**Hand-over note: visit to a waterjet dealer**

The customer installs cutting tables in small job shops. They want a large abrasive waterjet gantry, built to order, about 40 a year. Their shops turn away big plate, and lose hours dressing tapered edges.

**Work**
- Cutting field 4 m x 3 m, with at least 250 mm of vertical travel.
- Steel plate up to 100 mm thick over the whole field, loaded by crane. Plate support no higher than 900 mm.
- Two heads able to cut at the same time. One must tilt 8 degrees in any direction to cancel taper. The other cuts straight, covers at least 3 m of the 4 m, and parks clear of the water.
- Room for 5 kg of extra tooling on each head.
- Rapid moves of 600 mm/s along and across the field; positions repeat within 0.05 mm.

**Site**
- Floor bay 7 m x 5 m. The pump, its hose stand, the control cabinet and the console stand outside it.
- Everything enters through a 3 m door and is lifted by a 1.5 t crane.
- Spray and garnet dust all day, often two shifts.
- Operators climb up beside the table to load. The footing there must carry 1,200 N.

**Connections**
- Water at 4,150 bar through 1/4 inch tube with 9/16-18 glands; the pump suits 0.35 mm jets.
- 400 V servo supply, 24 V controls, air at 6 bar.

**Safety**
- Stop category 1 to IEC 60204-1. From full speed, the two long axes must halt before their end stops once a limit trips.

**Money**
- Works cost under EUR 95,000, without pump, cabinet and console.

Two fitters erect each machine on site. Worn parts in the water must be cheap and quick to change.

# The design

**What has to be carried and moved**

Steel 100 mm thick weighs 7.7 kN/m². I estimate the moving bridge at 1.8 t and each carriage at 100 kg, both to be weighed. At 1 m/s² they need 1.8 kN and 0.1 kN.

**Design decisions**

1. **The bridge moves; plate and water stand still.** A moving table would have to start and stop up to 9.4 t of plate, against 1.8 t for the bridge. A one-sided arm fits but sags sixteen times as much as a bridge of equal span. The beam is a 250 x 450 x 10 mm steel box, 4.7 m between guides. With 2 kN in the middle it sags 2,000 x 4,700³ / (48 x 210,000 x 3.75e8) = 0.055 mm; as an arm, 0.88 mm.

2. **The floor rails don't touch the tank.** Guides on the tank's walls would shift with each plate set down. Each rail has four equal cast steel modules at 960 mm pitch. One pattern thus serves 320 castings a year, which helps the cost aim. Splice plates on milled pads align the modules.

3. **The rail is also the footing.** An 8 mm aluminium tread lies on the casting's deck and overhangs it by 75 mm. With 1,200 N at an outer corner, spread over 100 mm of length, it sees 90,000 / 1,067 = 84 MPa, below its yield of about 190; at 4 mm it would see about 340. Plate so thick can't be punched into a tread or folded into so short a lip, so it has a grit surface and 4 mm lips welded on. The formed rail caps lie level with the treads, so a 4 mm steel deck under each takes the load. It overhangs its shelf by 35 mm and sees 42,000 / 267 = 157 MPa, against 235. A load at the free corner bends the 6 mm shelf across a 223 mm diagonal, at 1,200 x 147 / 1,337 = 132 MPa.

4. **Both legs are driven, by rack.** A 32 mm screw 4 m long whirls near 250 rpm; 600 mm/s at 20 mm lead needs 1,800. Linear motors would strain the cost aim. One drive alone would put 1.8 kN x 2.35 m on blocks 440 mm apart, a 9.6 kN couple. Per leg:
   - The roller pinion moves 160 mm a turn and is limited to 2.4 kN, so 61 N m at 25.5 mm radius.
   - The 15:1 reducer is rated 110 N m and its bearings 4.2 kN radial. The motor gives 4.77 x 15 = 72 N m before losses.
   - Rapid is 3,375 rpm: above the rated 3,000, below the permitted 5,000.
   - Four size 35 blocks, 49.5 kN each, share half the bridge's 18 kN.

5. **Two carriages share one X rack.** A turning screw couldn't move them independently. Each 2.39 N m motor gives about 1.34 kN through the same ratio and pinion, against 0.1 kN needed. Each carriage rides on four size 25 blocks of 26.5 kN.

6. **Z is a rectangular ram on a ball screw.** At 5 mm lead, 2.39 N m gives about 2.7 kN; ram, wrist and tooling weigh roughly 0.3 kN. The paired bearings at the top carry the screw, whose nut is rated 15.2 kN. A spring brake holds the ram. Downward push is limited to 500 N to spare the wrist.

7. **Both wrist axes pass through the cutting point.** With a pivot 150 mm above the tip, 8 degrees would swing the tip 21 mm, and X and Y would have to chase it. Here the axes rise at 45 degrees, so the drives stay above the plate. A 15 degree turn of either tilts the jet arccos((1 + cos 15°) / 2) = 10.6 degrees. Tooling of 5 kg at 150 mm asks 7.4 N m, and the second drive's own weight about 2.4 N m on the first. Each strain wave unit is rated 24 N m, has its own crossed roller bearing, and has a motor of 0.75 N m x 100 before losses.

8. **The straight head hangs from a plain arm.** It parks beyond the tank's left wall. A cam there locks its valves.

9. **The tank comes in three sections.** In one piece, 4.4 x 3.65 m, it wouldn't pass the door. An end section weighs about 1.0 t: plate and flange 0.7, sills 0.3. Seventy loose slats stand in 4 mm combs. The worst comb takes 5.4 N/mm over 865 mm; its 85 mm web sees 5.4 x 865² / 8 / 4,817 = 105 MPa, against 235. Loose 6 mm plates cover the floor under the cutting field and past its edges: over 100 mm steel, a jet tilted 10.6 degrees lands 680 x tan 10.6° = 127 mm outside the field. The right wall is only 92 mm away, so two more plates stand in front of it. The other walls are out of reach.

10. **Dirt is kept off the guides.** Y guides and racks sit under the treads, behind bellows; bellows and a fascia close the beam's front. The Z guides have no bellows, so they are chrome plated and doubly wiped.

11. **Cables follow in chains; steel water tube flexes.** One chain outside the left rail feeds the bridge, and two behind the beam feed the carriages. Whips bring the water overhead. Coils take up Z travel and tilt. From its swivel to its head, each water line has three tubes, changed singly.

**Making**

- *Base modules, legs:* cast steel in sand. They need 1.5 degrees of draft. The legs are cored to 14 mm walls. Guide seats and joints are milled.
- *Beam:* sawn box section, welded and stress-relieved. Pads, rack bars and shoe undersides are machined afterwards, so welding distortion doesn't reach the guides.
- *Tank, panels, settling box:* laser-cut and folded mild steel, welded where needed, then painted or powder coated. Slats, combs and wear plates stay bare, because the jet consumes them.
- *Treads:* cut aluminium plate with welded lips, then painted with grit in the paint.
- *Rail caps, leg covers, hood:* vacuum-formed ABS with draft and rounded edges; these numbers don't repay injection moulds. The rail caps are painted with grit too, because people step on them.
- *Saddles:* milled steel plate. *Carriage plates, wrist brackets:* milled aluminium; only the brackets are anodised.
- *Wrist housings, shafts, head bodies, nozzle tubes:* turned; the nozzle tubes are then hardened.
- *Z columns, rams:* aluminium profile, sawn and milled.
- *Bought:* guides, racks, motors, reducers, screws, chains, bellows, valves, swivels, orifices and carbide parts.

**Assembly and service**

1. Anchor, level and splice the modules. Ream the dowel holes through module and plate together, while the tank isn't yet in the way.
2. Fit guides, saddles, drives and legs, then the treads.
3. Set down the rear tank section and bolt on the others over their seals. Lay in wear plates, combs and slats.
4. Lower the beam. Dowel it to the left leg only; the right leg finds its place in the play of its bolt holes.
5. Fit the carriages with their chains, then the beam's bellows and fascia, then Z units, wrist and heads. The bridge's chain, the cables and the remaining covers follow.
6. In service, slats lift out by hand. The X end brackets unbolt to let the blocks off their rails.

**Check against the brief**

- Field: missed by about 45 mm along the bridge. The tilting head covers 3,955 x 3,050 mm, because the parked second carriage keeps 25 mm off its own stop, and the limit flag between the carriages, below, takes 20 mm more. Will the buyer take this, or pay for a longer beam?
- Vertical travel: met, 305 mm. Plate support: met, 785 mm.
- Tilt: met, 10.6 degrees in either main direction and at least 10.5 in any other.
- Second head: met, about 3,300 mm of the field with the first carriage at the right end. It parks about 300 mm outside the wall. Both heads can cut at once, 650 mm or more apart: only the bridge's travel is shared.
- Plate load and 5 kg tooling: met by the sums above.
- Footing: met, by the sums above. The 84 MPa rests on an assumed spread, but even 45 mm of length would hold a load at a tread's corner, at 90,000 / 480 = 188 MPa.
- Rapid: met, 600 mm/s. Repeatability: to be tested.
- Bay: met, about 6.15 x 4.5 m. Door and crane: met; the tank's end sections are under 1.5 m across, and the heaviest lift is about 1.0 t.
- Air at 6 bar, 400 V, 24 V and 9/16-18 water glands: met. The wrist also needs 48 V at 20 A, which the brief doesn't list. The cabinet must get a supply for it, if the buyer agrees.
- Water at 4,150 bar: to be tested in the nozzle tubes. Near the tip, 11.8 mm round a 4 mm bore, the wall sees 415 x 155 / 123 = 523 MPa. With the water's 415 pressing on that wall, 523 + 415 = 938 MPa counts. 316 stainless yields at about 205, so the tubes are 17-4 PH, hardened to yield at about 1,170. The tip is 9 mm wide, for 619 + 415 = 1,034 MPa; at 6.5 mm the same sum gives 921 + 415 = 1,336. Its sealing land of 51 mm², against 21, needs about 2.5 times the tightening force, which is to be worked out and tested: above 1,170 - 619 = 551 MPa, or 28 kN, it would make the tip yield. A fatigue check must follow before the pump is connected.
- Stopping: to be tested. The bridge needs 0.6² / (2 x 2.67) = 67 mm of its 85; a carriage needs 0.6² / (2 x 24) = 7.5 mm of its 20. Two carriages closing on each other at full speed need 15, and the limit flag between them gives 40. At 1,200 mm/s the other 25 mm take 21 ms, so the safety relay may need up to 20. With 20 mm, as at the ends, only 4 ms would be left, and a usual relay needs 10 or more. For stop category 1 the cabinet must keep the amplifiers live while the bridge brakes, 0.6 / 2.67 = 0.225 s, and only then cut them; this isn't shown yet.
- Worn parts: met for the slats, loose and 8 kg each. The wear plates come out only after the slat supports, so their time is to be tested.
- Spray, dust and erection by two fitters: to be tested.
- Cost: not costed, which must be done before release. Racks, one module pattern, the box beam and formed covers serve it.

Weak spots, all still open:

- The end brackets hold a stalled drive's 2.4 kN at about 68 MPa, but a full-speed runaway past a dead switch would bend them. Shock absorbers must replace the buffers, for 900 x 0.6² / 2 = 162 J a leg plus the drive's push, with brackets to suit. They must halt the bridge within 25 mm, before its legs strike the rail caps. That takes at least (162 + 60) / 0.025 = 8.9 kN, at which today's brackets would see about 250 MPa, above their yield of 235. The absorber, the bracket and its screws have to be worked out together.
- The wrist has no brakes and may sink when power fails. Each rotor shaft needs a power-off brake, with a housing to suit.
- At 15 degrees of wrist turn I estimate only 4 mm over the tank's rim. The gap has to be worked out, and the control must limit the ram's depth or the turn there.

The shock absorbers with their brackets, the wrist brakes and the longer beam aren't in the model that follows. The absorbers, the brakes, the gap at the rim, the nozzle tubes' fatigue check, the category 1 stop, the costing, and the buyer's answers on the field and the 48 V supply hold up its release.

design.py (build123d, millimetres) builds the pieces and their assembly, and ends with product, the parts list, where each made piece names the folder of its shop programs. Its other words: bodies: what moves as one, the first standing still; joins: how the copies of a body hold; joints: a tree, each at 0 in the pose drawn; stops: copies that meet at the end of a range; couples: gears, screws, belts and cables; cables: drawn only; order: each copy with the way it comes from, and how far; show: about six seconds of the product at work; stands: false if it is held, hung or bolted down; mounted: what a wall, door or bench holds; slings: cloth or cord fast to two bodies; carries: the load of its use; yearly: how many are made in a year; spec: the ratings, loads, sizes and flows of such a product; drives: what moves each axis; tools: tool points with their payload; tolerances: datums, sizes and fits that matter, by piece. Part 1 of 6:

FILE: design.py
"""Gantry abrasive waterjet, 4 m x 3 m: catcher tank, two floor rails, a bridge on two legs, two Z units."""

import math
from collections import defaultdict
from contextlib import contextmanager
from functools import partial

from build123d import *


# x runs along the bridge from the middle, y along the rails from the tank's rear wall, z up from the floor.
# At the sides, u runs outward from the tank's wall; on the bridge, y runs forward from its rear.

# Travels from stop to stop, and where the axes stand. The cutting strokes end short of each stop: 90 on Y, 25 on X but 45 between the carriages, 5 on Z, 2 degrees at the wrist.
Y_RANGE, X_RANGE, X2_RANGE, Z_RANGE, TILT_RANGE = (-2000, 1230), (-2725, 1325), (-161, 3889), (-80, 235), (-17, 17)
BRIDGE_Y, CARRIAGE_X, CARRIAGE2_X = 1705, 800, -2215
Y_TRIP, X_TRIP = 85, 20
CAM, CAM_SCREWS, PARK_CAM = (100, 16, 10), 60, 440  # what those switches sense

# Threads
PITCH = {3: 0.5, 4: 0.7, 5: 0.8, 6: 1, 8: 1.25, 10: 1.5, 12: 1.75, 16: 2, 20: 2.5}
CLEAR = {3: 3.4, 4: 4.5, 5: 5.5, 6: 6.6, 8: 9, 10: 11, 12: 13.5, 16: 17.5}
SINK = {6: (11, 6.5), 8: (14.5, 8.5)}  # counterbores: diameter, depth
LEAD_IN, WIDE_WASHER = 0.5, (6.4, 18, 1.6)
DOWEL, SPLICE_DOWEL, SMALL_DOWEL, STOP_PIN = (12, 40), (10, 30), (4, 20), (8, 40)
DOWEL_DEPTH, DOWEL_SLOT = SMALL_DOWEL[1] / 2 + 1, (6, 0.02)  # the second small dowel of a pair enters a slot: its length, and its play across
EDGE_BREAK = 0.3  # on the cut edges of sheet that a hand meets

# Tank
TANK_HALF, TANK_L, RIM_Z, RIM_W, TOE_Z, TOE_IN = 2200, 3650, 820, 55, 200, 100
TANK_T, TANK_R, END_SECTION = 8, 10, 1325  # plate and sections
JOINT_T, TAPPED_T, JOINT_W, JOINT_PITCH, SEAL_T, SEAL_GAP = 12, 16, 60, 152, 3, 2.5  # inner flanges
MID_SECTION = TANK_L - 2 * (END_SECTION + SEAL_GAP)
FLOOR_Z = TOE_Z + TANK_T
JOINT_BOLTS = [((k - 13.5) * JOINT_PITCH, FLOOR_Z + JOINT_W / 2) for k in range(28)] + [(s * (TANK_HALF - 30), 370 + k * JOINT_PITCH) for s in (-1, 1) for k in range(3)]
SILL_W, SILL_T, SILL_R = 100, 5, 10
SLATS, SLAT_PITCH, SLAT_T, SLAT_H, SLAT_L, SLAT_TOP = 70, 60, 3, 100, 3510, 785
SLAT_X = [(k - (SLATS - 1) / 2) * SLAT_PITCH for k in range(SLATS)]
COMB_T, COMB_HALF, COMB_Z, COMB_SLOT, COMB_LEG, COMB_SPAN = 4, 2130, (600, 740), 3.3, 160, 600
COMB_LEGS = [(k - 2) * (TANK_HALF - TOE_IN - SILL_W / 2) / 2 for k in range(5)]  # each over a row of sills
MODULE_Y, TIE_W, TIE_T, TIE_Z = (685, 1825, 2965), 50, 3, (290, 520)
COMB_SHIFT = (COMB_SLOT - SLAT_T) / 2 + 0.02  # alternate combs stand out of line and spring the slats tight
WEAR_T, WEAR_W, WEAR_L, WEAR_GAP, ARMOUR = 6, 1065, (920, 1030, 1280), 3, (70, 72)  # loose plates and channels that take the jet
WALL_X, WALL_Y, WALL_NOTCH = TANK_HALF - RIM_W - 6, (65, 1823), (50, 80)  # plates in front of the right wall
WEAR_X = [(k - 1.5) * (WEAR_W + WEAR_GAP) for k in range(4)]
ARMOUR_Y = END_SECTION + 4
WORK_SIZE, WORK_AT, WORK_HOLES, WORK_HOLE_D = (1250, 840, 10), (-980, 2620), ((-270, -120), (280, -120)), 480
VALVES, VALVE_THREAD = [(-2037, 770), (-1885, 750), (-1877, 612), (-1794, 730)], (20.955, 1.814)  # G1/2
DRAIN, DRAIN_THREAD = (1500, 238), (33.249, 2.309)  # G1
PIPE_D, PIPE_T, PIPE_R, PIPE_RISE, PIPE_REACH, PIPE_JET = 42, 3, 65, 620, 65, 16
PIPE_FOOT_T = 20
PIPES = [(-2100, 130, 90), (-2040, 205, 0), (-2040, 100, 0)]  # x, y, heading of the spout

# Settling box
BOX_AT, BOX_L, BOX_W, BOX_H, BOX_T, BOX_RIM, BOX_SLOPE = (-1780, -395), 760, 295, 420, 3, 25, (130, 150)
SKID_W, SKID_L, BOX_RIB = 30, 1020, 20
FILTER_TOP, FILTER_X, FILTER_Y, FILTER_D, FILTER_H, FILTER_T = 640, 85, (20, 190), 120, 340, 6
PUMP_AT, PUMP_D, PUMP_H = (635, 210), 110, 170  # in the last chamber

# Floor rails, of cast modules
BASE_Y0, MODULE_L, MODULES, MODULE_GAP = -365, 960, 4, 3
BASE_L = MODULES * MODULE_L
BASE_MID = BASE_Y0 + BASE_L / 2
WEB_U, BASE_PART, BASE_IN, BASE_OUT, CAST_DRAFT = (128, 146), 137, 50, (235, 230), 1.5
FLANGE_Z, DECK_Z, BASE_RIBS, RIB_T = (38, 62), (285, 301), (-290, 0, 290), 14
SEAT_U, SEAT_W, Y_RAIL_Z, RACK_U, RACK_RIB = 150, 38, (122, 246), 185, 16
SHOULDER = (5, 8)  # the lower rail is set down on it
Y_MID_Z, Y_PINION_Z = sum(Y_RAIL_Z) / 2, 211
MODULE_HOLES = [(k - 2.5) * 160 for k in range(6)]
CLAMP_HOLE, WEB_CLAMPS = 7, [(y, z) for y in (-360, -100, 100, 360) for z in (82, 205)]  # hold the castings on the table
FEET = [(u, y) for u in (80, 205) for y in (-380, 380)]
ANCHORS, ANCHOR_Z, ANCHOR_WASHER, ANCHOR_NUT = [(80, y) for y in (-200, 200)], FLANGE_Z[1] - 1, (17, 30, 3), (24, 14.8)
SPLICE_IN, SPLICE_T, SPLICE_DOWELS = 40, 12, (151, 213)
SPLICE_U, SPLICE_PAD, SPLICE_Z = 124, 72, (Y_RAIL_Z[0] - 24, Y_RAIL_Z[1] + 24)  # milled pads on the web's back
Y_SWITCHES, Y_CAM_Z = (-80, 80), 205
STEP_U, STEP_Z, STEP_T, STEP_LIP, STEP_SEAM = (40, 305), 309, 8, (4, 18), 3
STEP_LIPS = [(STEP_U[0], STEP_U[0] + STEP_LIP[0]), (STEP_U[1] - STEP_LIP[0], STEP_U[1])]
STEP_SCREWS = [(u, y) for u in (75, 195) for y in (-400, 400)]
TREAD_PITCH, TREAD_BAR = 40, (20, 5, 1.2)
TRACK_T, TRACK_Z, TRACK_SCREWS = 2, (40, 64, 80), (-380, 0, 380)
TRACK_SCREW_Z = sum(FLANGE_Z) / 2 - 2
END_T, END_GAP, END_Z, END_OUT, SHELF_SCREWS = 12, 200, (73, 295), 296, (105, 240)  # with room for the closed bellows
SHELF_T, SHELF_W, CAP_DECK = 6, 190, (240, (1, 230))
SKIN_T, SKIN_DRAFT, SKIN_GAP = 4, 2.6, 0.5  # formed covers
NOSE_L, NOSE_HALF, NOSE_FLAT, NOSE_Z, NOSE_CORNER, NOSE_DRAFT = 316, 131, 238, (88, 239), 75, 1

# Guides: rail width, height, waist, screw, hole, counterbore and its depth; block height, gap, width, length, steel length, holes along, across, thread depth
GUIDES = {35: (34, 29, 25, 8, 9, 14, 12, 55, 7.5, 70, 112, 80, 50, 50, 12), 25: (23, 22, 16.6, 6, 7, 11, 9, 40, 5.5, 48, 84, 58, 35, 35, 8), 20: (20, 17.5, 14.6, 5, 6, 9.5, 8.5, 30, 4.6, 44, 78, 50, 36, 32, 6)}
RAIL_HOLES = {35: [(k - 11.5) * 160 for k in range(24)], 25: [(k - 19.5) * 120 for k in range(40)], 20: [(k - 3) * 120 for k in range(7)]}  # drilled at double pitch
RAIL_L = {35: BASE_L, 25: 4800, 20: 760}

# Roller pinion drives
ROLLERS, RACK_PITCH, ROLLER_D, RACK_T, RACK_BACK, RACK_SCREW, PINION_D = 10, 16, 8, 11.5, 50, 43, 66
PINION_R = ROLLERS * RACK_PITCH / math.tau
X_RACK_L, RACK_HOLE_PITCH, MESH_LIFT = 4800, 160, 14
PLATE_T, PLATE_OFF, ADAPTER, ADAPTER_SCREWS = 25, 20, (100, 140, 12), [(x, y) for x in (-36, 36) for y in (-56, 56)]
GEAR_RATIO, GEAR_D, GEAR_L, GEAR_PILOT, GEAR_NOSE, GEAR_PCD, GEAR_SHAFT, GEAR_SET = 15, 76, 105, 70, 20, 85, 22, 88
HUB_END, HUB_SCREW = 33, 25
GEAR_FACE = PLATE_OFF + PLATE_T + ADAPTER[2]
SERVOS = {"Y": (100, 190, 95, 115, 8), "X": (80, 150, 70, 90, 5), "Z": (80, 150, 70, 90, 5)}  # flange, length with the brake, pilot, bolt circle, screw
SERVO_SHAFT, SERVO_FLANGE = (19, 35), 10
BUFFER_L, SWITCH_L = 35, 65
SWITCH_NUT, SWITCH_SINK = (17, 4), (26, 20)  # a switch's lock nut: across flats, thickness; its counterbore in the saddle, which takes a box spanner

# Saddle and leg
LEG_MID, SADDLE_HALF, SADDLE_Z, Y_BLOCKS = 235, 280, (86, 282), (-220, 220)
SADDLE_U = RACK_U + PLATE_OFF
NECK_U, NECK_Z, NECK_IN, NECK_RIB, NECK_PAD = SADDLE_U + PLATE_T, (94, 278), 110, 20, 25
NECK_SEAT, NECK_GRIP = 26, 23  # spot faces for the M16 heads, DIN 974: diameter, and the metal left under them
NECK_BOLTS = [(y, Y_MID_Z + z) for y in (-230, -160, 160, 230) for z in ((0,) if abs(y) > 200 else (-55, 55))]
FRAME_U, FRAME_Z, FRAME_SCREWS = (242, 298), (70, 298), [(254, 130), (254, 238)]
Y_FRAME_T, Y_PLEAT_U, Y_BUFFER = 3, (262, 296), (217, 205)
LEG_Z, LEG_OUT, LEG_REAR, LEG_FRONT, LEG_PART, LEG_WALL = (415, 1345), (590, 465), (-275, 8), (595, 460), 420, 14
LEG_INNER = [(415, 350), (1170, 215), (1235, 190), (1275, 130), (1305, -10), (1345, -15)]  # z, u of the inner face
LEG_ROOM = [(415, 364), (1170, 229), (1240, 204), (1285, 145), (1297, 98), (1315, 92)]  # it reaches into the haunch
LEG_CORNERS = (55, 40, 14)
SOLE_U, SOLE_Y, SOLE_Z = (322, 610), (-302, 622), 390
LEG_BOLTS, LEG_DOWELS = [(u, y) for u in (70, 235, 415) for y in (72, 418)], [(150, 72), (325, 418)]
SOLE_CLAMPS, NECK_CLAMPS = [(u, y) for u in (360, 435, 510, 585) for y in (-290, 610)], [(y, z) for y in (-200, -60, 60, 200) for z in (305, 345)]
LEG_WAY = ((280, 375), (36, 122))  # cable way through the shoulder
BOOT_Z, BOOT_SCREWS, BOOT_SCREW_Z = (80, 190), (-160, 160, 480), 372
POD_Y, POD_Z, POD_ROOT, POD_FACE, POD_H, POD_POSTS = 152, 705, (200, 260), (130, 205), 85, (-170, 170)
POD_SLOT, POD_NOTCH, POD_WINDOW = ((-115, -25), (60, 185)), ((-125, 125), 42), (240, 260)
EARTH_AT, STAR_WASHER, LUG = (150, -150), (6.4, 11, 0.7), (6.5, 11, 1, 20)  # under the pod
LEG_LEAN = math.degrees(math.atan2(LEG_OUT[0] - LEG_OUT[1], LEG_Z[1] - LEG_Z[0]))

# Cable chains: width, height, bend diameter, link pitch
Y_CHAIN, X_CHAIN, CHAIN_WALL, CHAIN_END = (230, 62, 350, 90), (80, 45, 305, 60), 1.5, (40, 30, 5)
CHAIN_PIN = 12
CHAIN_COMB = (15, 5, 20)  # pitch, width and depth of the slots for cable ties in each end bracket
Y_CHAIN_U, Y_CHAIN_AT, TRAY_T, Y_TRAY = 745, (1570, 1840, 2600), 5, (1440, 3340)  # fixed end, moving end, middle of the bend
FEED_U, FEED_Y, FEED_H, FEED_R, FEED_PLATE_Y, FEED_HOSES = (590, 1040), (1030, 1495), 90, 8, 1180, (940, 60)
FEED_FLANGE, TRAY_EARTH = 45, (1640, 38)
TRAY_ANCHORS = [(x, y) for x in (-60, 60) for y in (Y_TRAY[0] + 22, Y_TRAY[1] - 22)]
FEED_ANCHORS = [(-u, y) for u in (FEED_U[0] - 28, FEED_U[1] + 28) for y in (FEED_Y[0] + 150, FEED_Y[1] - 40)]
Y_ARM_SCREWS = (45, 125)

# Bridge
BEAM_HALF, BEAM_Y, BEAM_Z, BEAM_T, BEAM_R, BEAM_END_T = 2658, (120, 370), (1365, 1815), 10, 25, 8
SHOE_U, SHOE_Y = (-10, 455), (16, 445)
PAD, PAD_SHOULDER, RACK_BAR, WELD_STOCK = (40, 10), 4, (15, 30), 5  # milled after welding
SEAT_L = RAIL_L[25] // 2  # pads and rack bars are welded on in two lengths
X_MID, X_RAIL_Z, X_PINION_Z = -100, (1612, 1768), 1692
X_RACK_Y = BEAM_Y[1] + RACK_BAR[1]
PANEL_PITCH, PANEL_GAP, PANEL_END, PANEL_T, PANEL_SCREW = 958, 4, 2520, 2, 15
PANEL_Y, PANEL_Z, PANEL_BEVEL, PANEL_LIP = (12, 456), (1345, 1920), 45, 1876
HOOP_W, HOOP_T = 60, 8
HOOP_X = [k * PANEL_PITCH for k in range(-2, 3)]
FASCIA_HALF, FASCIA_TOP, FASCIA_SCREWS = 2420, 1574, [(k - 4) * 520 for k in range(9)]
CAP_END, CAP_Y, CAP_HALF, CAP_TOP, CAP_BOTTOM = 2670, 234, 225, 1926, 1347
CAP_RIM = [(CAP_BOTTOM, 355), (1440, 400), (1912, 175)]  # z, reach of the rim from the end face
CAP_SLOT, CAP_SCREWS = ((75, 180), (1660, 1890)), [(0, 1450), (0, 1730)]
X_TRAY_L, X_TRAY_Y, X_TRAYS, X_CHAIN_Y = 2100, 24, (-1220, 1375), 75
X_CHAINS = {"X": (395, 1760), "X2": (-240, -2330)}  # fixed end, middle of the bend
X_PLEAT_Y, X_PLEAT_Z, X_STOP, X_BUFFER_L, X_CLOSED = (414, 452), (1555, 1895), (398, 1725), 15, 160  # the stops keep room for the closed bellows
X_POST = X_CLOSED - X_BUFFER_L
Y_FOLDS, X_FOLDS, CLOTH_T = 120, 124, 0.25
X_GUIDE, X_GUIDE_GAP = (30, 4), 3  # behind the X bellows
X_END_T, X_FOOT, X_FOOT_SCREWS = 8, (85, 120), [(x, z) for x in (30, 70) for z in (-40, 40)]
LAMP_X, LAMP_L, LAMP_Y = (-1440, -480, 480, 1440), 800, 255

# Carriage
CAR_X, CAR_Z, X_BLOCKS, X_DRIVE = (-107, 172), (1580, 1860), (-63, 122), 122
CAR_Y = (X_RACK_Y + PLATE_OFF, X_RACK_Y + PLATE_OFF + PLATE_T)
CAR_WAY, X_SWITCHES, X_FRAME_T, X_FRAME_SCREWS = ((84, 166), (1814, 1846)), [(-93, z) for z in (1686, 1708, 1730)], 6, (1650, 1800)
ARM_X, ARM_T, ARM_REACH, ARM_SCREWS = 125, 6, 140, (25, 65)
SPACER, MOUNT_SCREWS = (100, 40, 270), (130, 200, 270, 340)
WEDGE, OFFSET_SCREWS = ((42, 70), 1780), [(55, 1605), (55, 1712), (55, 1820), (-35, 1820)]  # the second unit's spacer: its foot, and the top of its slant
FLAG_T, FLAG_SCREW = 3, 19

# Z unit: x from its axis, y from the column's back, z from the column's foot
Z_UNIT, Z2_UNIT, OFFSET_T = (0, CAR_Y[1] + SPACER[1], 1480), (-155, CAR_Y[1] + SPACER[1] + 20, 1650), 20
COLUMN_W, COLUMN_BACK, COLUMN_SIDE, COLUMN_H, COLUMN_FLUTES = 150, 15, (16, 40), 835, (-56, -20, 20, 56)
Z_RAIL_X, Z_BLOCKS, Z_SWITCHES = (-34, 34), (154, 480), (52, 737)
Z_PAD, Z_SEAT, COLUMN_STOCK = ((20, 46), 19), 16, 2  # ribs of the extrusion, milled to the rails' seats
COLUMN_ENDS, COLUMN_DOWELS, SERVICE_SCREWS = [(x, y) for x in (-66, 66) for y in (9, 32)], [(x, 20.5) for x in (-66, 66)], (520, 730)
RAM, RAM_T, RAM_Y, RAM_Z, RAM_WINDOW = (160, 100), 8, 95, (-325, 545), (40, 380)
PLUG, PLUG_H, PLUG_PLAY, PLUG_SCREWS, CAP_T, FOOT_T = (146, 86), 20, 0.1, (-22, 22), 20, 15  # in milled seats
RAM_SEAT, RAM_SEAT_L, DRIVER_HOLE = Z_SEAT + GUIDES[20][7] - RAM_Y + RAM[1] / 2, 84, 11  # milled for the blocks
HOPPER_AT, HOPPER_T, HOPPER_OFF, HOPPER_SCREWS, GARNET_WINDOW = (-10, 465), 6, 38, (-24, 24), (20, 362)  # on the ram's right side
BULKHEAD, UNION_Y = (20, 1.5), -26  # fittings of the water line in the ram's front and in its foot
SCREW_D, SCREW_LEAD, SCREW_L, JOURNAL, NUT = 20, 5, 410, (15, 32, 12, 20), (36, 51, 58, 10, 44, 47)
NUT_ANGLES = (0, 45, 135, 180, 225, 315)
Z_HEAD, THRUST, THRUST_Z, LANTERN, COUPLING = (144, 150, 40), (15, 35, 11), 13, (102, 65, 50), (34, 42, 9)
SHIM, NUT_FLOAT = (25, 0.5), 0.4
Z_TOP_BUFFERS, FOOT_WAYS, FOOT_WAY_D = [(-55, RAM_Y), (55, RAM_Y)], [(-48, -12), (48, -12)], 22
APRON_T, COLLAR, WIPER_T, WIPER_GAP = 10, (105, 163, 60), 4, 0.4
SWIVEL, SWIVEL_Y, SWIVEL_STEM, SWIVEL_SCREWS = (30, 40, 40), 126, 66, [(y, 11) for y in (-12, 12)]
Z_COIL, WRIST_COIL = (135, (20, 224), (770, 410)), (220, (-55, -205), (236, 164))  # water tube: diameter, middle, top and bottom
TUBE_BEND, TUBE_STRAIGHT = 35, 10  # the tube's bends next to a gland, and its straight end
COIL_LEAN = 13  # the wrist's coil rises to the rear, over the flushing pipes

# Covers of the two Z units, from their carriages
HOOD_Y, HOOD_HALF, HOOD_Z, HOOD_R, HOOD_STEP = (560, 655, 790), 190, (1438, 2555, 2615), 35, (1800, 1890)
HOOD_BAR, HOOD_BARS = 20, {"upper": (645, 2335), "lower": (672, 1490)}
BACK_HALF, BACK_Y, BACK_Z, BACK_SCREWS = 170, (420, 480, 660), (1470, 1940, 2265), (2000, 2200)
SERVICE_T, SERVICE_Z = 10, (1945, 2245)
BLUE_X, BLUE_Z, BLUE_DEPTH, BLUE_SCREWS = (-215, 10), (1940, 2142), 55, (1975, 2105)
CROWN_X, CROWN_Y, CROWN_Z, CROWN_SCREWS = (-72, 155), Z_HEAD[1] + PANEL_T, (905, 1120), (-40, 40)
BOARD, BOARD_SCREWS, STANDOFF = (100, 70, 1.6), [(x, y) for x in (-45, 45) for y in (-30, 30)], 10
CONTROL_PLUG, VALVE_PLUGS, SWITCH_PLUGS = (24, -28), [(2, -28), (2, -19)], [(-33, -28), (-21, -28), (-9, -28), (-44, -8), (-44, 8)]
SERVICES = {"X": ((-100, 2170), (117, 2100), (149, 2100)), "X2": ((-90, 2075), (-47, 1975), (-15, 1975))}  # board, air valves for water and for garnet

# Wrist: from the tool point; both axes pass through it
WRIST_SLANT, WRIST_H, TOOL_OFF, ARM_HALF, RING_T, A_FACE, B_FACE = 45, 280, 55, 45, 14, 160, 130
ARM_TOP, ARM_BOLTS, ARM_DOWELS, LINK_T = 18, [(x, y) for x in (-38, 8) for y in (-28, 28)], [(-15, y) for y in (-28, 28)], 12
STOP_R, STOP_AT, STOP_PLAY, STOP_SLOT = 50, 42, 0.4, 8  # stop pins: from the axis, degrees from the ring's neck
STOP_SEAT, STOP_M6 = 7.98, 8.01  # their press fit: the reamed hole, and the pin in the middle of m6
WAVE_RATIO, WAVE_OD, WAVE_FLANGE, WAVE_PCD, WAVE_BODY, WAVE_DEPTH, WAVE_OUT = 100, 84, 7, 74, 64, 28.5, 20  # strain wave unit 17
WAVE_OUT_D, WAVE_OUT_PCD, WAVE_IN, WAVE_IN_D, WAVE_IN_PCD, WAVE_SHAFT, WAVE_BORE = 54, 40, -35.5, 32, 25.5, 24, 19
STATOR, STATOR_Z, ROTOR = (70, 51, 10, 5), -54, (49.8, 40, 14)  # frameless motor 70 x 10
CAN_END, SHIELD_Z, CUP_END, CAN_PCD, TAIL_BEARING, ENCODER_D, ENCODER_SCREWS = -68, (-62, -73), -100, 77, (12, 21, 5), 46, (-18, 18)
FRONT_SEAL_Z, FRONT_GROOVE = -21, 67.25
LEAD_WAY, LEAD_BUSH, WASHER_T, MAGNET = (0, 26), (5, 7), 0.5, (6, 3)
TAIL_FLOAT, SHAFT_END = 0.5, -71

# Cutting head, from the tool point
TUBE, TUBE_RING = (7.14, 1.02, 3, 79), (10, 52, 56)  # mixing tube: 9/32 inch, 3 inches long
HEAD_THREAD, BODY_D, BODY_Z, CHAMBER, ORIFICE_H, GARNET_Z = (16, 1.5), 32, (56, 74, 124), (12, 14), 6, 87
GARNET_PORT, ORIFICE_NOSE = 5.5, (8, 1)  # the port lies off the chamber's middle, so that the inlet enters it one way up only
NOZZLE_D, NOZZLE_Z, CLAMP_Z, CLAMP_HALF, CLAMP_DEPTH, CLAMP_SCREWS, CLAMP_GAP = 22, (125, 165), (127, 152), 28, 18, (-19, 19), 0.5
NOZZLE_BORE, NOZZLE_LAND, NOZZLE_CONE, NOZZLE_TOP, WEEP = 4, 9, (8, 4.6, 3), 188, (2, 102)  # metal seals
NOZZLE_COLLAR, CLAMP_PAD = (26, 3, 0.1), 34  # collars above and below the clamp: diameter, the upper one's height, the lower one's play
BODY_FLATS, NOZZLE_FLATS, NUT_FLATS, RELIEF_R = (27, 108), (19, 156), (24, 62), 1  # flats: across, from z
DROP, DROP_Y, DROP_SCREWS, DROP_CLAMP_Z = (56, 40), 12, (-16, 16), 156

EAST, WEST, AHEAD, BACK, UP, DOWN = (1, 0, 0), (-1, 0, 0), (0, 1, 0), (0, -1, 0), (0, 0, 1), (0, 0, -1)
ADD, CUT, COMMON = Mode.ADD, Mode.SUBTRACT, Mode.INTERSECT


def sin(degrees):
    return math.sin(math.radians(degrees))


def cos(degrees):
    return math.cos(math.radians(degrees))


def tan(degrees):
    return math.tan(math.radians(degrees))


def at(point, z=UP, x=None):
    return Location(Plane(origin=point, x_dir=x, z_dir=z))


def ring_of(diameter, count, z=0, start=0):
    return [(diameter / 2 * cos(start + k * 360 / count), diameter / 2 * sin(start + k * 360 / count), z) for k in range(count)]


def about(middle, size):
    return middle - size / 2, middle + size / 2


# Features, for use inside BuildPart


def outline(points):
    """A sketch through corners (a, b), or (a, b, radius) where they are rounded."""
    with BuildSketch() as sketch:
        Polygon(*[p[:2] for p in points], align=None)
        for radius in {p[2] for p in points if len(p) > 2}:
            corners = [Vector(p[:2]) for p in points if p[2:] == (radius,)]
            fillet([v for v in sketch.vertices() if any((Vector(v) - c).length < 1e-4 for c in corners)], radius)
    return sketch.sketch


def rectangle(a, b, radius=0):
    return outline([(*p, radius) if radius else p for p in ((a[0], b[0]), (a[1], b[0]), (a[1], b[1]), (a[0], b[1]))])


def hexagon(across):
    with BuildSketch() as sketch:
        RegularPolygon(across / 2, 6, major_radius=False)
    return sketch.sketch


def slot(middle, length, width):
    """An upright slot."""
    with BuildSketch() as sketch:
        with Locations(middle):
            SlotOverall(length, width, rotation=90)
    return sketch.sketch


def folded(points, t, radius):
    """The section of a bent sheet: one face runs through the points, the metal lies to their left."""
    ways = [(Vector(b) - Vector(a)).normalized() for a, b in zip(points, points[1:])]
    near, far = [], []
    for point, before, after in zip(points, [ways[0], *ways], [*ways, ways[-1]]):
        left = Vector(-before.Y - after.Y, before.X + after.X) * (t / (1 + before.dot(after)))
        turn = before.cross(after).Z
        radii = [(), ()] if abs(turn) < 1e-9 else [(radius + t,), (radius,)][:: 1 if turn > 0 else -1]
        near.append((*point, *radii[0]))
        far.append((point[0] + left.X, point[1] + left.Y, *radii[1]))
    return outline(near + far[::-1])


def prism(sketch, axis, span, mode=ADD):
    """Extrudes a sketch over a span of x (sketched in y, z), y (in x, z) or z (in x, y)."""
    plane = {"x": Plane.YZ.offset(min(span)), "y": Plane.XZ.offset(-max(span)), "z": Plane.XY.offset(min(span))}[axis]
    extrude(plane * sketch, amount=max(span) - min(span), dir=plane.z_dir, mode=mode)


def block(x, y, z, mode=ADD):
    with Locations((sum(x) / 2, sum(y) / 2, sum(z) / 2)):
        Box(abs(x[1] - x[0]), abs(y[1] - y[0]), abs(z[1] - z[0]), mode=mode)


def rod(points, along, d, length, mode=ADD):
    with Locations(*[at(p, along) for p in points]):
        Cylinder(d / 2, length, align=(Align.CENTER, Align.CENTER, Align.MIN), mode=mode)


def hole(points, along, d, depth):
    rod(points, along, d, depth, CUT)


def tapped(points, along, m, depth, pitch=None):
    """A blind tapped hole, drilled three pitches deeper than its thread."""
    pitch = pitch or PITCH[m]
    hole(points, along, m, depth)
    hole(points, along, m - pitch, depth + 3 * pitch)


def reamed(points, along, d, depth):
    """A blind hole for a dowel, with the drill's point."""
    hole(points, along, d, depth)
    with Locations(*[at(Vector(p) + Vector(along) * depth, along) for p in points]):
        Cone(d / 2, 0, 0.3 * d, align=(Align.CENTER, Align.CENTER, Align.MIN), mode=CUT)


def hole_and_slot(first, second):
    """Up from an underside, for two small dowels: a reamed hole locates, and a slot that points at it clocks."""
    (length, play), way = DOWEL_SLOT, Vector(second) - Vector(first)
    reamed([first], UP, SMALL_DOWEL[0], DOWEL_DEPTH)
    extrude(Plane(second, way.cross(Vector(UP)), UP) * slot((0, 0), length, SMALL_DOWEL[0] + play), amount=DOWEL_DEPTH, dir=UP, mode=CUT)


def break_edges(sheet, t, size):
    """Chamfers the cut edges on both faces of a sheet t thick; a size of 0 leaves them as cut."""
    normals = defaultdict(list)
    for face in sheet.faces():
        for edge in face.edges():
            normals[edge].append(face.normal_at(edge @ 0.5))
    if size:
        chamfer([edge for edge, (a, b) in normals.items() if a.dot(b) < 0.5 and abs(edge.length - t) > 0.01], size)


def counterbored(points, along, m, depth):
    hole(points, along, CLEAR[m], depth)
    hole(points, along, *SINK[m])


def seat(point, along, d, depth):
    """A bore with its lead-in."""
    hole([point], along, d, depth)
    with Locations(at(point, along)):
        Cone(d / 2 + LEAD_IN, d / 2, LEAD_IN, align=(Align.CENTER, Align.CENTER, Align.MIN), mode=CUT)


def lathed(profile, mode=ADD):
    """Revolves (diameter, z) corners about z."""
    revolve(Plane.XZ * outline([(p[0] / 2, *p[1:]) for p in profile]), Axis.Z, mode=mode)


def faceted(faces, radius, inset=0):
    """The body of a formed cover within faces (point, outward normal), all edges rounded; inset gives the room inside."""
    with BuildPart() as body:
        with Locations(faces[0][0]):
            Box(4000, 4000, 4000)
        for point, normal in faces:
            split(bisect_by=Plane(origin=point, z_dir=normal).offset(-inset), keep=Keep.BOTTOM)
        fillet(body.edges(), radius - inset)
    return body.part


def skin(body, trim):
    """A formed shell, trimmed to the spans of x, y and z."""
    add(body(0))
    add(body(SKIN_T), mode=CUT)
    block(*trim, mode=COMMON)


def plate(sketch, t):
    with BuildPart() as piece:
        prism(sketch, "z", (0, t))
    return piece.part


def box_tube(w, h, wall, radius, length):
    with BuildPart() as tube:
        prism(rectangle(about(0, w), about(0, h), radius), "z", about(0, length))
        prism(rectangle(about(0, w - 2 * wall), about(0, h - 2 * wall), max(radius - wall, 0)), "z", about(0, length), CUT)
    return tube.part


def round_part(profile):
    with BuildPart() as piece:
        lathed(profile)
    return piece.part


def sleeve(bore, outside, low, high):
    return [(bore, low), (outside, low), (outside, high), (bore, high)]


# Tank


def trough(length, edge):
    x, lip = TANK_HALF, TANK_HALF - RIM_W
    with BuildPart() as piece:
        prism(folded([(-lip, RIM_Z), (-x, RIM_Z), (-x, TOE_Z), (x, TOE_Z), (x, RIM_Z), (lip, RIM_Z)], TANK_T, TANK_R), "y", (0, length))
        break_edges(piece, TANK_T, edge)
    return piece.part


def make_end_trough(edge=EDGE_BREAK):
    return trough(END_SECTION - TANK_T, edge)


def make_middle_trough(edge=EDGE_BREAK):
    return trough(MID_SECTION, edge)


def end_wall(ported, edge):
    lip, root = TANK_HALF - RIM_W, RIM_Z - 2 * TANK_R
    with BuildPart() as wall:
        prism(rectangle((-TANK_HALF, TANK_HALF), (TOE_Z, RIM_Z), TANK_R + TANK_T), "y", (0, TANK_T))
        block((-lip, lip), (0, TANK_T), (root, RIM_Z), CUT)
        prism(folded([(RIM_W, RIM_Z), (0, RIM_Z), (0, root)], TANK_T, TANK_R), "x", (TANK_T - lip, lip - TANK_T))
        break_edges(wall, TANK_T, edge)
        if ported:
            hole([(x, 0, z) for x, z in VALVES], AHEAD, VALVE_THREAD[0], TANK_T)
            hole([(DRAIN[0], 0, DRAIN[1])], AHEAD, DRAIN_THREAD[0], TANK_T)
    return wall.part


def make_rear_wall(edge=EDGE_BREAK):
    return end_wall(True, edge)


def make_front_wall(edge=EDGE_BREAK):
    return end_wall(False, edge)


def joint_frame(t, bolt_hole):
    x, lip, top, low = TANK_HALF - TANK_T, TANK_HALF - RIM_W, RIM_Z - TANK_T, FLOOR_Z + JOINT_W
    half = [(x, FLOOR_Z, TANK_R), (x, top, TANK_R), (lip, top), (lip, low, 20)]
    with BuildPart() as frame:
        prism(outline(half + [(-p[0], *p[1:]) for p in half[::-1]]), "y", (0, t))
        hole([(x, 0, z) for x, z in JOINT_BOLTS], AHEAD, bolt_hole, t)
    return frame.part


def make_tapped_flange():
    return joint_frame(TAPPED_T, 12)


def make_plain_flange():
    return joint_frame(JOINT_T, CLEAR[12])


def make_tank_seal():
    return joint_frame(SEAL_T, CLEAR[12])


def make_cross_sill():
    return box_tube(SILL_W, TOE_Z, SILL_T, SILL_R, 2 * (TANK_HALF - TOE_IN))


def make_end_sill():
    return box_tube(SILL_W, TOE_Z, SILL_T, SILL_R, END_SECTION - TOE_IN - 2 * SILL_W)


def make_middle_sill():
    with BuildPart() as sill:
        add(box_tube(SILL_W, TOE_Z, SILL_T, SILL_R, MID_SECTION - 2 * SILL_W))
        hole([(-SILL_W / 2, 0, 0)], EAST, 6, SILL_T)  # for the earth lead
    return sill.part


def wear_plate(length):
    return plate(rectangle(about(0, WEAR_W), (0, length)), WEAR_T)


def make_joint_armour():
    """Turned over, it stands over the flanges and the seal of a joint."""
    w, h = ARMOUR
    with BuildPart() as channel:
        block((-COMB_HALF, COMB_HALF), about(0, w), (0, h))
        block((-COMB_HALF, COMB_HALF), about(0, w - 2 * WEAR_T), (WEAR_T, h), CUT)
    return channel.part


def make_wall_plate():
    """Stands loose between the combs' ends and the rim; y from the tank's end."""
    with BuildPart() as piece:
        block(about(0, WEAR_T), WALL_Y, (FLOOR_Z, RIM_Z - 4))
        block(about(0, WEAR_T), about(END_SECTION, WALL_NOTCH[0]), (FLOOR_Z, FLOOR_Z + WALL_NOTCH[1]), CUT)  # over the joint's flanges
    return piece.part


def make_comb():
    foot = FLOOR_Z + WEAR_T
    with BuildPart() as comb:
        block((-COMB_HALF, COMB_HALF), about(0, COMB_T), (foot, COMB_Z[1]))
        for a, b in zip(COMB_LEGS, COMB_LEGS[1:]):
            prism(outline([(a + COMB_LEG / 2, foot), (b - COMB_LEG / 2, foot), (b - COMB_LEG / 2, COMB_Z[0], 80), (a + COMB_LEG / 2, COMB_Z[0], 80)]), "y", about(0, COMB_T), CUT)
        with Locations(*[(x, 0, SLAT_TOP - SLAT_H / 2) for x in SLAT_X]):
            Box(COMB_SLOT, COMB_T, SLAT_H, mode=CUT)
    return comb.part


def make_comb_tie():
    return box_tube(TIE_W, TIE_W, TIE_T, 2 * TIE_T, COMB_SPAN - COMB_T)


def make_slat(edge=EDGE_BREAK):
    with BuildPart() as slat:
        Box(SLAT_T, SLAT_L, SLAT_H)
        break_edges(slat, SLAT_T, edge)
    return slat.part


def make_workpiece():
    with BuildPart() as work:
        block(about(0, WORK_SIZE[0]), about(0, WORK_SIZE[1]), (0, WORK_SIZE[2]))
        hole([(x, y, 0) for x, y in WORK_HOLES], UP, WORK_HOLE_D, WORK_SIZE[2])
    return work.part


def make_flushing_pipe():
    with BuildPart() as pipe:
        with BuildLine(Plane.XZ):
            FilletPolyline((0, 0), (0, PIPE_RISE + PIPE_R), (PIPE_R + PIPE_REACH, PIPE_RISE + PIPE_R), radius=PIPE_R)
        with BuildSketch():
            Circle(PIPE_D / 2)
            Circle(PIPE_D / 2 - PIPE_T, mode=CUT)
        sweep()
        hole([(-PIPE_D / 2, 0, PIPE_D)], EAST, PIPE_JET, PIPE_D)  # flushing jets
    return pipe.part


def make_pipe_foot():
    (x0, *_, x1), (y0, *_, y1) = (sorted(pipe[k] for pipe in PIPES) for k in (0, 1))
    with BuildPart() as foot:
        prism(rectangle((x0 - PIPE_D, x1 + PIPE_D), (y0 - PIPE_D, y1 + PIPE_D), 15), "z", (0, PIPE_FOOT_T))
        hole([(x, y, 0) for x, y, _ in PIPES], UP, PIPE_D + 0.1, PIPE_FOOT_T)
    return foot.part


def make_ball_valve():
    with BuildPart() as valve:
        rod([(0, 0, -10)], UP, VALVE_THREAD[0], 10)
        prism(hexagon(27), "z", (0, 12))
        lathed([(0, 12), (30, 12), (34, 20), (34, 42), (26, 50), (16, 50), (16, 70), (0, 70)])
        rod([(0, 0, 31)], AHEAD, 12, 32)
        block((-10, 85), (32, 35), about(31, 16))
        hole([(0, 0, -10)], UP, 11, 80)
    return valve.part


def make_drain_valve():
    with BuildPart() as valve:
        rod([(0, 0, -12)], UP, DRAIN_THREAD[0], 12)
        prism(hexagon(41), "z", (0, 16))
        lathed([(0, 16), (44, 16), (52, 26), (52, 58), (40, 70), (32, 70), (32, 100), (0, 100)])
        rod([(0, 0, 42)], AHEAD, 16, 46)
        block((-12, 120), (46, 50), about(42, 20))
        hole([(0, 0, -12)], UP, 25, 112)
    return valve.part


# Settling box, from its near corner on the floor


def make_settling_trough(edge=EDGE_BREAK):
    with BuildPart() as box:
        prism(folded([(BOX_RIM, BOX_H), (0, BOX_H), (0, SKID_W + BOX_SLOPE[1]), (BOX_SLOPE[0], SKID_W), (BOX_W, SKID_W)], BOX_T, BOX_T), "x", (0, BOX_L))
        break_edges(box, BOX_T, edge)
    return box.part


def make_settling_back(edge=EDGE_BREAK):
    with BuildPart() as wall:
        prism(folded([(BOX_W, SKID_W + BOX_T), (BOX_W, BOX_H), (BOX_W - BOX_RIM, BOX_H)], BOX_T, BOX_T), "x", (0, BOX_L))
        break_edges(wall, BOX_T, edge)
    return wall.part


def make_settling_end(edge=EDGE_BREAK):
    with BuildPart() as end:
        prism(rectangle((0, BOX_W), (SKID_W, BOX_H), 2 * BOX_T), "z", (0, BOX_T))
        break_edges(end, BOX_T, edge)
    return end.part


def make_settling_baffle():
    low, bevel = SKID_W + BOX_T, BOX_T * tan(math.degrees(math.atan2(*BOX_SLOPE)) / 2)
    return plate(outline([(BOX_T, BOX_H - 12), (BOX_T, SKID_W + BOX_SLOPE[1] + bevel, 4), (BOX_SLOPE[0] + BOX_T * tan(math.degrees(math.atan2(*BOX_SLOPE[::-1])) / 2), low, 4), (BOX_W - BOX_T, low, 4), (BOX_W - BOX_T, BOX_H - 12)]), BOX_T)


def make_settling_skid():
    return box_tube(SKID_W, SKID_W, 2, 4, SKID_L)


def make_settling_rib():
    return box_tube(BOX_RIB, BOX_RIB, 2, 4, BOX_H - 2 * BOX_T)


FILTER_SCREWS = [(FILTER_X + x, y) for y in FILTER_Y for x in (-30, 30)]


def make_filter_bracket(edge=EDGE_BREAK):
    with BuildPart() as bracket:
        prism(folded([(2 * FILTER_X - 20, FILTER_TOP), (0, FILTER_TOP), (0, BOX_H - 100)], FILTER_T, FILTER_T), "y", (FILTER_Y[0] - 45, FILTER_Y[1] + 45))
        for y in ((FILTER_Y[0] - 45, sum(FILTER_Y) / 2 - 25), (sum(FILTER_Y) / 2 + 25, FILTER_Y[1] + 45)):
            block((0, 25), y, (0, FILTER_TOP), CUT)
        break_edges(bracket, FILTER_T, edge)
        hole([(x, y, FILTER_TOP) for x, y in FILTER_SCREWS], DOWN, CLEAR[6], FILTER_T)
    return bracket.part


def make_water_filter():
    with BuildPart() as bowl:
        lathed([(0, -FILTER_H), (FILTER_D - 20, -FILTER_H, 25), (FILTER_D - 10, -70), (FILTER_D, -70), (FILTER_D, 0, 8), (0, 0)])
        lathed([(0, 10 - FILTER_H), (FILTER_D - 40, 10 - FILTER_H), (FILTER_D - 24, -30), (0, -30)], CUT)
        hole([(x, 0, 0) for x in (-30, 30)], DOWN, 6, 16)
    return bowl.part


def make_sump_pump():
    with BuildPart() as pump:
        lathed([(0, 0), (PUMP_D, 0), (PUMP_D, 45, 5), (70, 45), (70, PUMP_H, 10), (0, PUMP_H)])
        rod([(PUMP_D / 2 - 10, 0, 40)], UP, 16, 50)  # hose tail
        block((-PUMP_D / 2, -30), about(0, 30), (50, 130))  # level switch
        with PolarLocations(PUMP_D / 2, 16):
            Box(12, 4, 40, mode=CUT)  # strainer
    return pump.part


# Floor rails: u, y from a module's middle, z from the floor


def base_casting(stock=0):
    """The module as cast: drafted both ways from the web, with stock on the seats and the outer toe."""
    slope, half = tan(CAST_DRAFT), (MODULE_L - MODULE_GAP) / 2
    inner, toe, brow = slope * (BASE_PART - BASE_IN), slope * (BASE_OUT[0] - BASE_PART), slope * (BASE_OUT[1] - BASE_PART)
    rib, deck = Y_PINION_Z - RACK_SCREW, DECK_Z[1]
    pads = [[(WEB_U[1], z - SEAT_W / 2 - 4), (SEAT_U, z - SEAT_W / 2), (SEAT_U + stock, z - SEAT_W / 2 + 1), (SEAT_U + stock, z + SEAT_W / 2 - 1), (SEAT_U, z + SEAT_W / 2), (WEB_U[1], z + SEAT_W / 2 + 4)] for z in Y_RAIL_Z]
    pads = [pad if stock else pad[:2] + pad[4:] for pad in pads]
    ledge, (high, wide) = Y_RAIL_Z[0] - GUIDES[35][0] / 2, SHOULDER
    shoulder = [(SEAT_U + high + stock, ledge - wide + 1), (SEAT_U + high + stock, ledge + stock - 1), (SEAT_U + stock, ledge + stock)] if stock else [(SEAT_U + high, ledge), (SEAT_U, ledge)]
    pads[0] = [(WEB_U[1], ledge - wide - 4), (SEAT_U + high, ledge - wide), *shoulder, *pads[0][len(pads[0]) // 2 :]]
    over = lambda u: (u - WEB_U[1]) * slope
    section = [(BASE_IN, FLANGE_Z[0] + inner, 3), (BASE_PART, FLANGE_Z[0]), (BASE_OUT[0] + stock, FLANGE_Z[0] + toe + stock * slope), (BASE_OUT[0] + stock, FLANGE_Z[1] - over(BASE_OUT[0] + stock)), (WEB_U[1], FLANGE_Z[1], 6), *pads[0],
               (WEB_U[1], rib - RACK_RIB / 2, 4), *[(RACK_U + stock, rib + s * (RACK_RIB / 2 - over(RACK_U + stock))) for s in (-1, 1)], (WEB_U[1], rib + RACK_RIB / 2, 4), *pads[1],
               (WEB_U[1], DECK_Z[0], 4), (BASE_OUT[1], DECK_Z[0] + brow, 3), (BASE_OUT[1], deck), (BASE_IN, deck), (BASE_IN, DECK_Z[0] + inner, 3),
               (WEB_U[0], DECK_Z[0], 6), (WEB_U[0], FLANGE_Z[1], 6), (BASE_IN, FLANGE_Z[1] - inner, 3)]
    with BuildPart() as casting:
        prism(outline(section), "y", (-half, half))
        for y in BASE_RIBS:
            prism(outline([(WEB_U[0] + 2, y - RIB_T), (WEB_U[0] + 2, y + RIB_T), (WEB_U[0] - 4, y + RIB_T / 2 + 1, 6), (BASE_IN + 8, y + RIB_T / 2 - 1, 3), (BASE_IN + 8, y - RIB_T / 2 + 1, 3), (WEB_U[0] - 4, y - RIB_T / 2 - 1, 6)]), "z", (FLANGE_Z[1] - 8, DECK_Z[0] + 8))
        for s in (-1, 1):
            with BuildSketch(Plane.YZ.offset(WEB_U[0])):
                add(rectangle(sorted((s * (half - SPLICE_PAD), s * (half + 20))), (SPLICE_Z[0] - 3, SPLICE_Z[1] + 3), 10))
            extrude(amount=SPLICE_U - stock - WEB_U[0], taper=10)
        prism(outline([(BASE_PART + u, s * (half - abs(u) * slope)) for s in (-1, 1) for u in (110 * s, 0, -110 * s)]), "z", (0, 400), COMMON)
    return casting.part


Y_CAM = BRIDGE_Y + LEG_MID + Y_RANGE[1] + Y_SWITCHES[1] - Y_TRIP + CAM[0] / 2 - (BASE_Y0 + BASE_L - MODULE_L / 2)  # from the middle of an end module


def make_base_module():
    ends = [s * (MODULE_L / 2 - SPLICE_IN) for s in (-1, 1)]
    with BuildPart() as module:
        add(base_casting())
        hole([(SEAT_U, y, z) for y in MODULE_HOLES for z in Y_RAIL_Z], WEST, 8, SEAT_U - WEB_U[0])
        tapped([(RACK_U, y, Y_PINION_Z - RACK_SCREW) for y in MODULE_HOLES], WEST, 6, 16)
        hole([(SPLICE_U, y, z) for y in ends for z in Y_RAIL_Z], EAST, 12, SEAT_U - SPLICE_U)
        hole([(SPLICE_U, y, z) for y in ends for z in SPLICE_DOWELS], EAST, SPLICE_DOWEL[0], SEAT_U - SPLICE_U)
        hole([(WEB_U[1], s * y, Y_CAM_Z) for s in (-1, 1) for y in about(Y_CAM, CAM_SCREWS)], WEST, 5, WEB_U[1] - WEB_U[0])
        hole([(WEB_U[1], y, z) for y, z in WEB_CLAMPS], WEST, CLAMP_HOLE, WEB_U[1] - WEB_U[0])
        hole([(u, y, FLANGE_Z[0]) for u, y in FEET], UP, 20, FLANGE_Z[1] - FLANGE_Z[0])
        hole([(u, y, FLANGE_Z[0]) for u, y in ANCHORS], UP, CLEAR[16], FLANGE_Z[1] - FLANGE_Z[0])
        hole([(u, y, DECK_Z[1]) for u, y in STEP_SCREWS], DOWN, 6, DECK_Z[1] - DECK_Z[0])
        tapped([(BASE_OUT[0], y, TRACK_SCREW_Z) for y in TRACK_SCREWS], WEST, 6, 12)
    return module.part


def make_levelling_screw():
    with BuildPart() as foot:
        lathed([(0, 0), (76, 0), (76, 6), (40, 16), (20, 16), (20, 60), (18, 61), (0, 61)])
        prism(hexagon(24), "z", (17, 27))
        prism(hexagon(30), "z", (29, 39))  # lock nut
    return foot.part


def make_floor_anchor():
    """What stands above the floor."""
    return round_part([(0, 0), (16, 0), (16, ANCHOR_Z + 23), (13, ANCHOR_Z + 25), (0, ANCHOR_Z + 25)])


def make_anchor_nut():
    across, high = ANCHOR_NUT
    with BuildPart() as nut:
        prism(hexagon(across), "z", (0, high))
        lathed([(16, 0), (across, 0), (28, 1.6), (28, high - 1.6), (across, high), (16, high)], COMMON)
    return nut.part


def make_tray_anchor():
    """What stands above the floor: stud, washer and nut."""
    with BuildPart() as stud:
        rod([(0, 0, 0)], UP, 10, TRAY_T + 14)
        rod([(0, 0, TRAY_T)], UP, 21, 2)
        prism(hexagon(17), "z", (TRAY_T + 2, TRAY_T + 10))
    return stud.part


def cam(length):
    """A strip for a proximity switch to sense."""
    with BuildPart() as strip:
        block(about(0, length), about(0, CAM[1]), (0, CAM[2]))
        with Locations(*[(x, 0, CAM[2]) for x in cam_screws(length)]):
            CounterSinkHole(CLEAR[5] / 2, FLAT_HEAD[0] / 2, CAM[2], 90)
    return strip.part


def cam_screws(length):
    return about(0, length - CAM[0] + CAM_SCREWS)


def make_splice_plate():
    with BuildPart() as splice:
        prism(rectangle(about(0, 2 * SPLICE_IN + 50), SPLICE_Z, 8), "x", (SPLICE_U - SPLICE_T, SPLICE_U))
        hole([(SPLICE_U, s * SPLICE_IN, z) for s in (-1, 1) for z in Y_RAIL_Z], WEST, CLEAR[12], SPLICE_T)
        hole([(SPLICE_U, s * SPLICE_IN, z) for s in (-1, 1) for z in SPLICE_DOWELS], WEST, SPLICE_DOWEL[0], SPLICE_T)
        hole([(SPLICE_U, 0, Y_MID_Z)], WEST, 6, SPLICE_T)  # for the earth lead
    return splice.part

def make_end_bracket():
    """y runs outward from the end of the rail; the tongue lies behind the web."""
    back, tip = SPLICE_U - END_T, -SPLICE_IN - 25
    with BuildPart() as bracket:
        prism(folded([(END_OUT, END_GAP + END_T), (back, END_GAP + END_T), (back, tip)], END_T, 2 * END_T), "z", END_Z)
        for z in zip(END_Z, SPLICE_Z):
            block((back, SPLICE_U), (tip, 5), z, CUT)
        hole([(SPLICE_U, -SPLICE_IN, z) for z in Y_RAIL_Z], WEST, CLEAR[12], END_T)
    return bracket.part


def make_cap_shelf():
    with BuildPart() as shelf:
        prism(rectangle(about(0, SHELF_SCREWS[1] - SHELF_SCREWS[0] + 36), about(0, SHELF_W), 5), "z", (0, SHELF_T))
        hole([(u - sum(SHELF_SCREWS) / 2, 0, 0) for u in SHELF_SCREWS], UP, 6, SHELF_T)
    return shelf.part


Y_POST = BRIDGE_Y + LEG_MID - SADDLE_HALF + Y_RANGE[0] - BASE_Y0 + END_GAP - BUFFER_L
SHELF_Y = END_GAP + END_T - SHELF_W / 2


def make_cap_deck():
    """Fills the room between the shelf and the rail cap, and bears whoever steps there; y outward from the rail's end."""
    low, top = END_Z[1] + SHELF_T, STEP_Z - SKIN_T
    with BuildPart() as deck:
        prism(rectangle(about(0, CAP_DECK[0]), CAP_DECK[1], 5), "z", (low, top))
        hole([(u - sum(STEP_U) / 2, SHELF_Y, low) for u in SHELF_SCREWS], UP, CLEAR[6], top - low)
    return deck.part


def make_buffer_post():
    with BuildPart() as post:
        rod([(0, 0, 0)], UP, 30, Y_POST)
        tapped([(0, 0, Y_POST)], DOWN, 8, 16)
    return post.part


def buffer(d, m, length=BUFFER_L):
    return round_part([(0, -10), (m, -10), (m, 0), (d, 0), (d, length, 3), (0, length)])


def make_large_buffer():
    return buffer(40, 8)


def make_small_buffer():
    return buffer(20, 6)


def make_seam_seal():
    with BuildPart() as bead:
        for u, high in ((STEP_U, STEP_T), *[(lip, STEP_T + STEP_LIP[1]) for lip in STEP_LIPS]):
            block(u, about(0, STEP_SEAM), (STEP_Z - high, STEP_Z))
    return bead.part


def make_step_lip(edge=EDGE_BREAK):
    """Welded on under a long edge of the tread."""
    with BuildPart() as lip:
        block(about(0, STEP_LIP[0]), about(0, MODULE_L - STEP_SEAM), (-STEP_LIP[1], 0))
        break_edges(lip, STEP_LIP[0], edge)
    return lip.part


def emboss_tread(bars, top, t):
    length, width, rise = TREAD_BAR
    with BuildPart(mode=Mode.PRIVATE) as bar:
        with BuildSketch():
            Rectangle(length + 2 * rise, width + 2 * rise)
        extrude(amount=rise, taper=45)
    for z, mode in ((top, ADD), (top - t, CUT)):
        with Locations(*[Location((x, y, z), angle) for x, y, angle in bars]):
            add(bar.part, mode=mode)


def make_step_cover(edge=EDGE_BREAK):
    with BuildPart() as step:
        block(STEP_U, about(0, MODULE_L - STEP_SEAM), (STEP_Z - STEP_T, STEP_Z))
        break_edges(step, STEP_T, edge)
        hole([(u, y, STEP_Z) for u, y in STEP_SCREWS], DOWN, CLEAR[6], STEP_T)
    return step.part


def make_bellows_track(edge=EDGE_BREAK):
    low, floor, lip = TRACK_Z
    with BuildPart() as track:
        prism(folded([(STEP_U[1] - TRACK_T, lip), (STEP_U[1] - TRACK_T, floor), (BASE_OUT[0], floor), (BASE_OUT[0], low)], TRACK_T, TRACK_T), "y", about(0, MODULE_L - 1))
        break_edges(track, TRACK_T, edge)
        hole([(BASE_OUT[0], y, TRACK_SCREW_Z) for y in TRACK_SCREWS], EAST, CLEAR[6], TRACK_T)
    return track.part


LEAN, UPRIGHT = sin(SKIN_DRAFT), cos(SKIN_DRAFT)


def nose_body(inset):
    """Round-cornered in plan, with a chamfer across its top."""
    with BuildPart() as body:
        for z in (0, STEP_Z - inset):
            lean = (NOSE_Z[1] - z) * tan(NOSE_DRAFT) - inset
            half, corner = NOSE_HALF + lean, NOSE_CORNER + lean
            with BuildSketch(Plane.XY.offset(z)):
                add(outline([(-half, -60 - lean), (half, -60 - lean), (half, NOSE_L + lean, corner), (-half, NOSE_L + lean, corner)]))
        loft(ruled=True)
        split(bisect_by=Plane(origin=(0, NOSE_FLAT, STEP_Z), z_dir=(0, STEP_Z - NOSE_Z[1], NOSE_L - NOSE_FLAT)).offset(-inset), keep=Keep.BOTTOM)
        fillet([edge for edge in body.edges() if edge.bounding_box().min.Z > NOSE_Z[0]], 8 - inset)
    return body.part


NOSE = nose_body, ((-200, 200), (0, 400), (NOSE_Z[0], 400))


def make_rail_cap():
    """x from the rail's middle, y outward from its end."""
    with BuildPart() as cap:
        skin(*NOSE)
        hole([(u - sum(STEP_U) / 2, SHELF_Y, STEP_Z) for u in SHELF_SCREWS], DOWN, CLEAR[6], SKIN_T)
    return cap.part


# Guides, racks and servo drives, as sold


def rail_section(size, play=0):
    width, h, waist = GUIDES[size][:3]
    w, n = width / 2 + play, waist / 2 + play
    half = [(w, 0), (w, h * 0.45), (n, h * 0.58), (n, h * 0.68), (w, h * 0.8), (w, h + play)]
    return outline(half + [(-a, b) for a, b in half[::-1]])
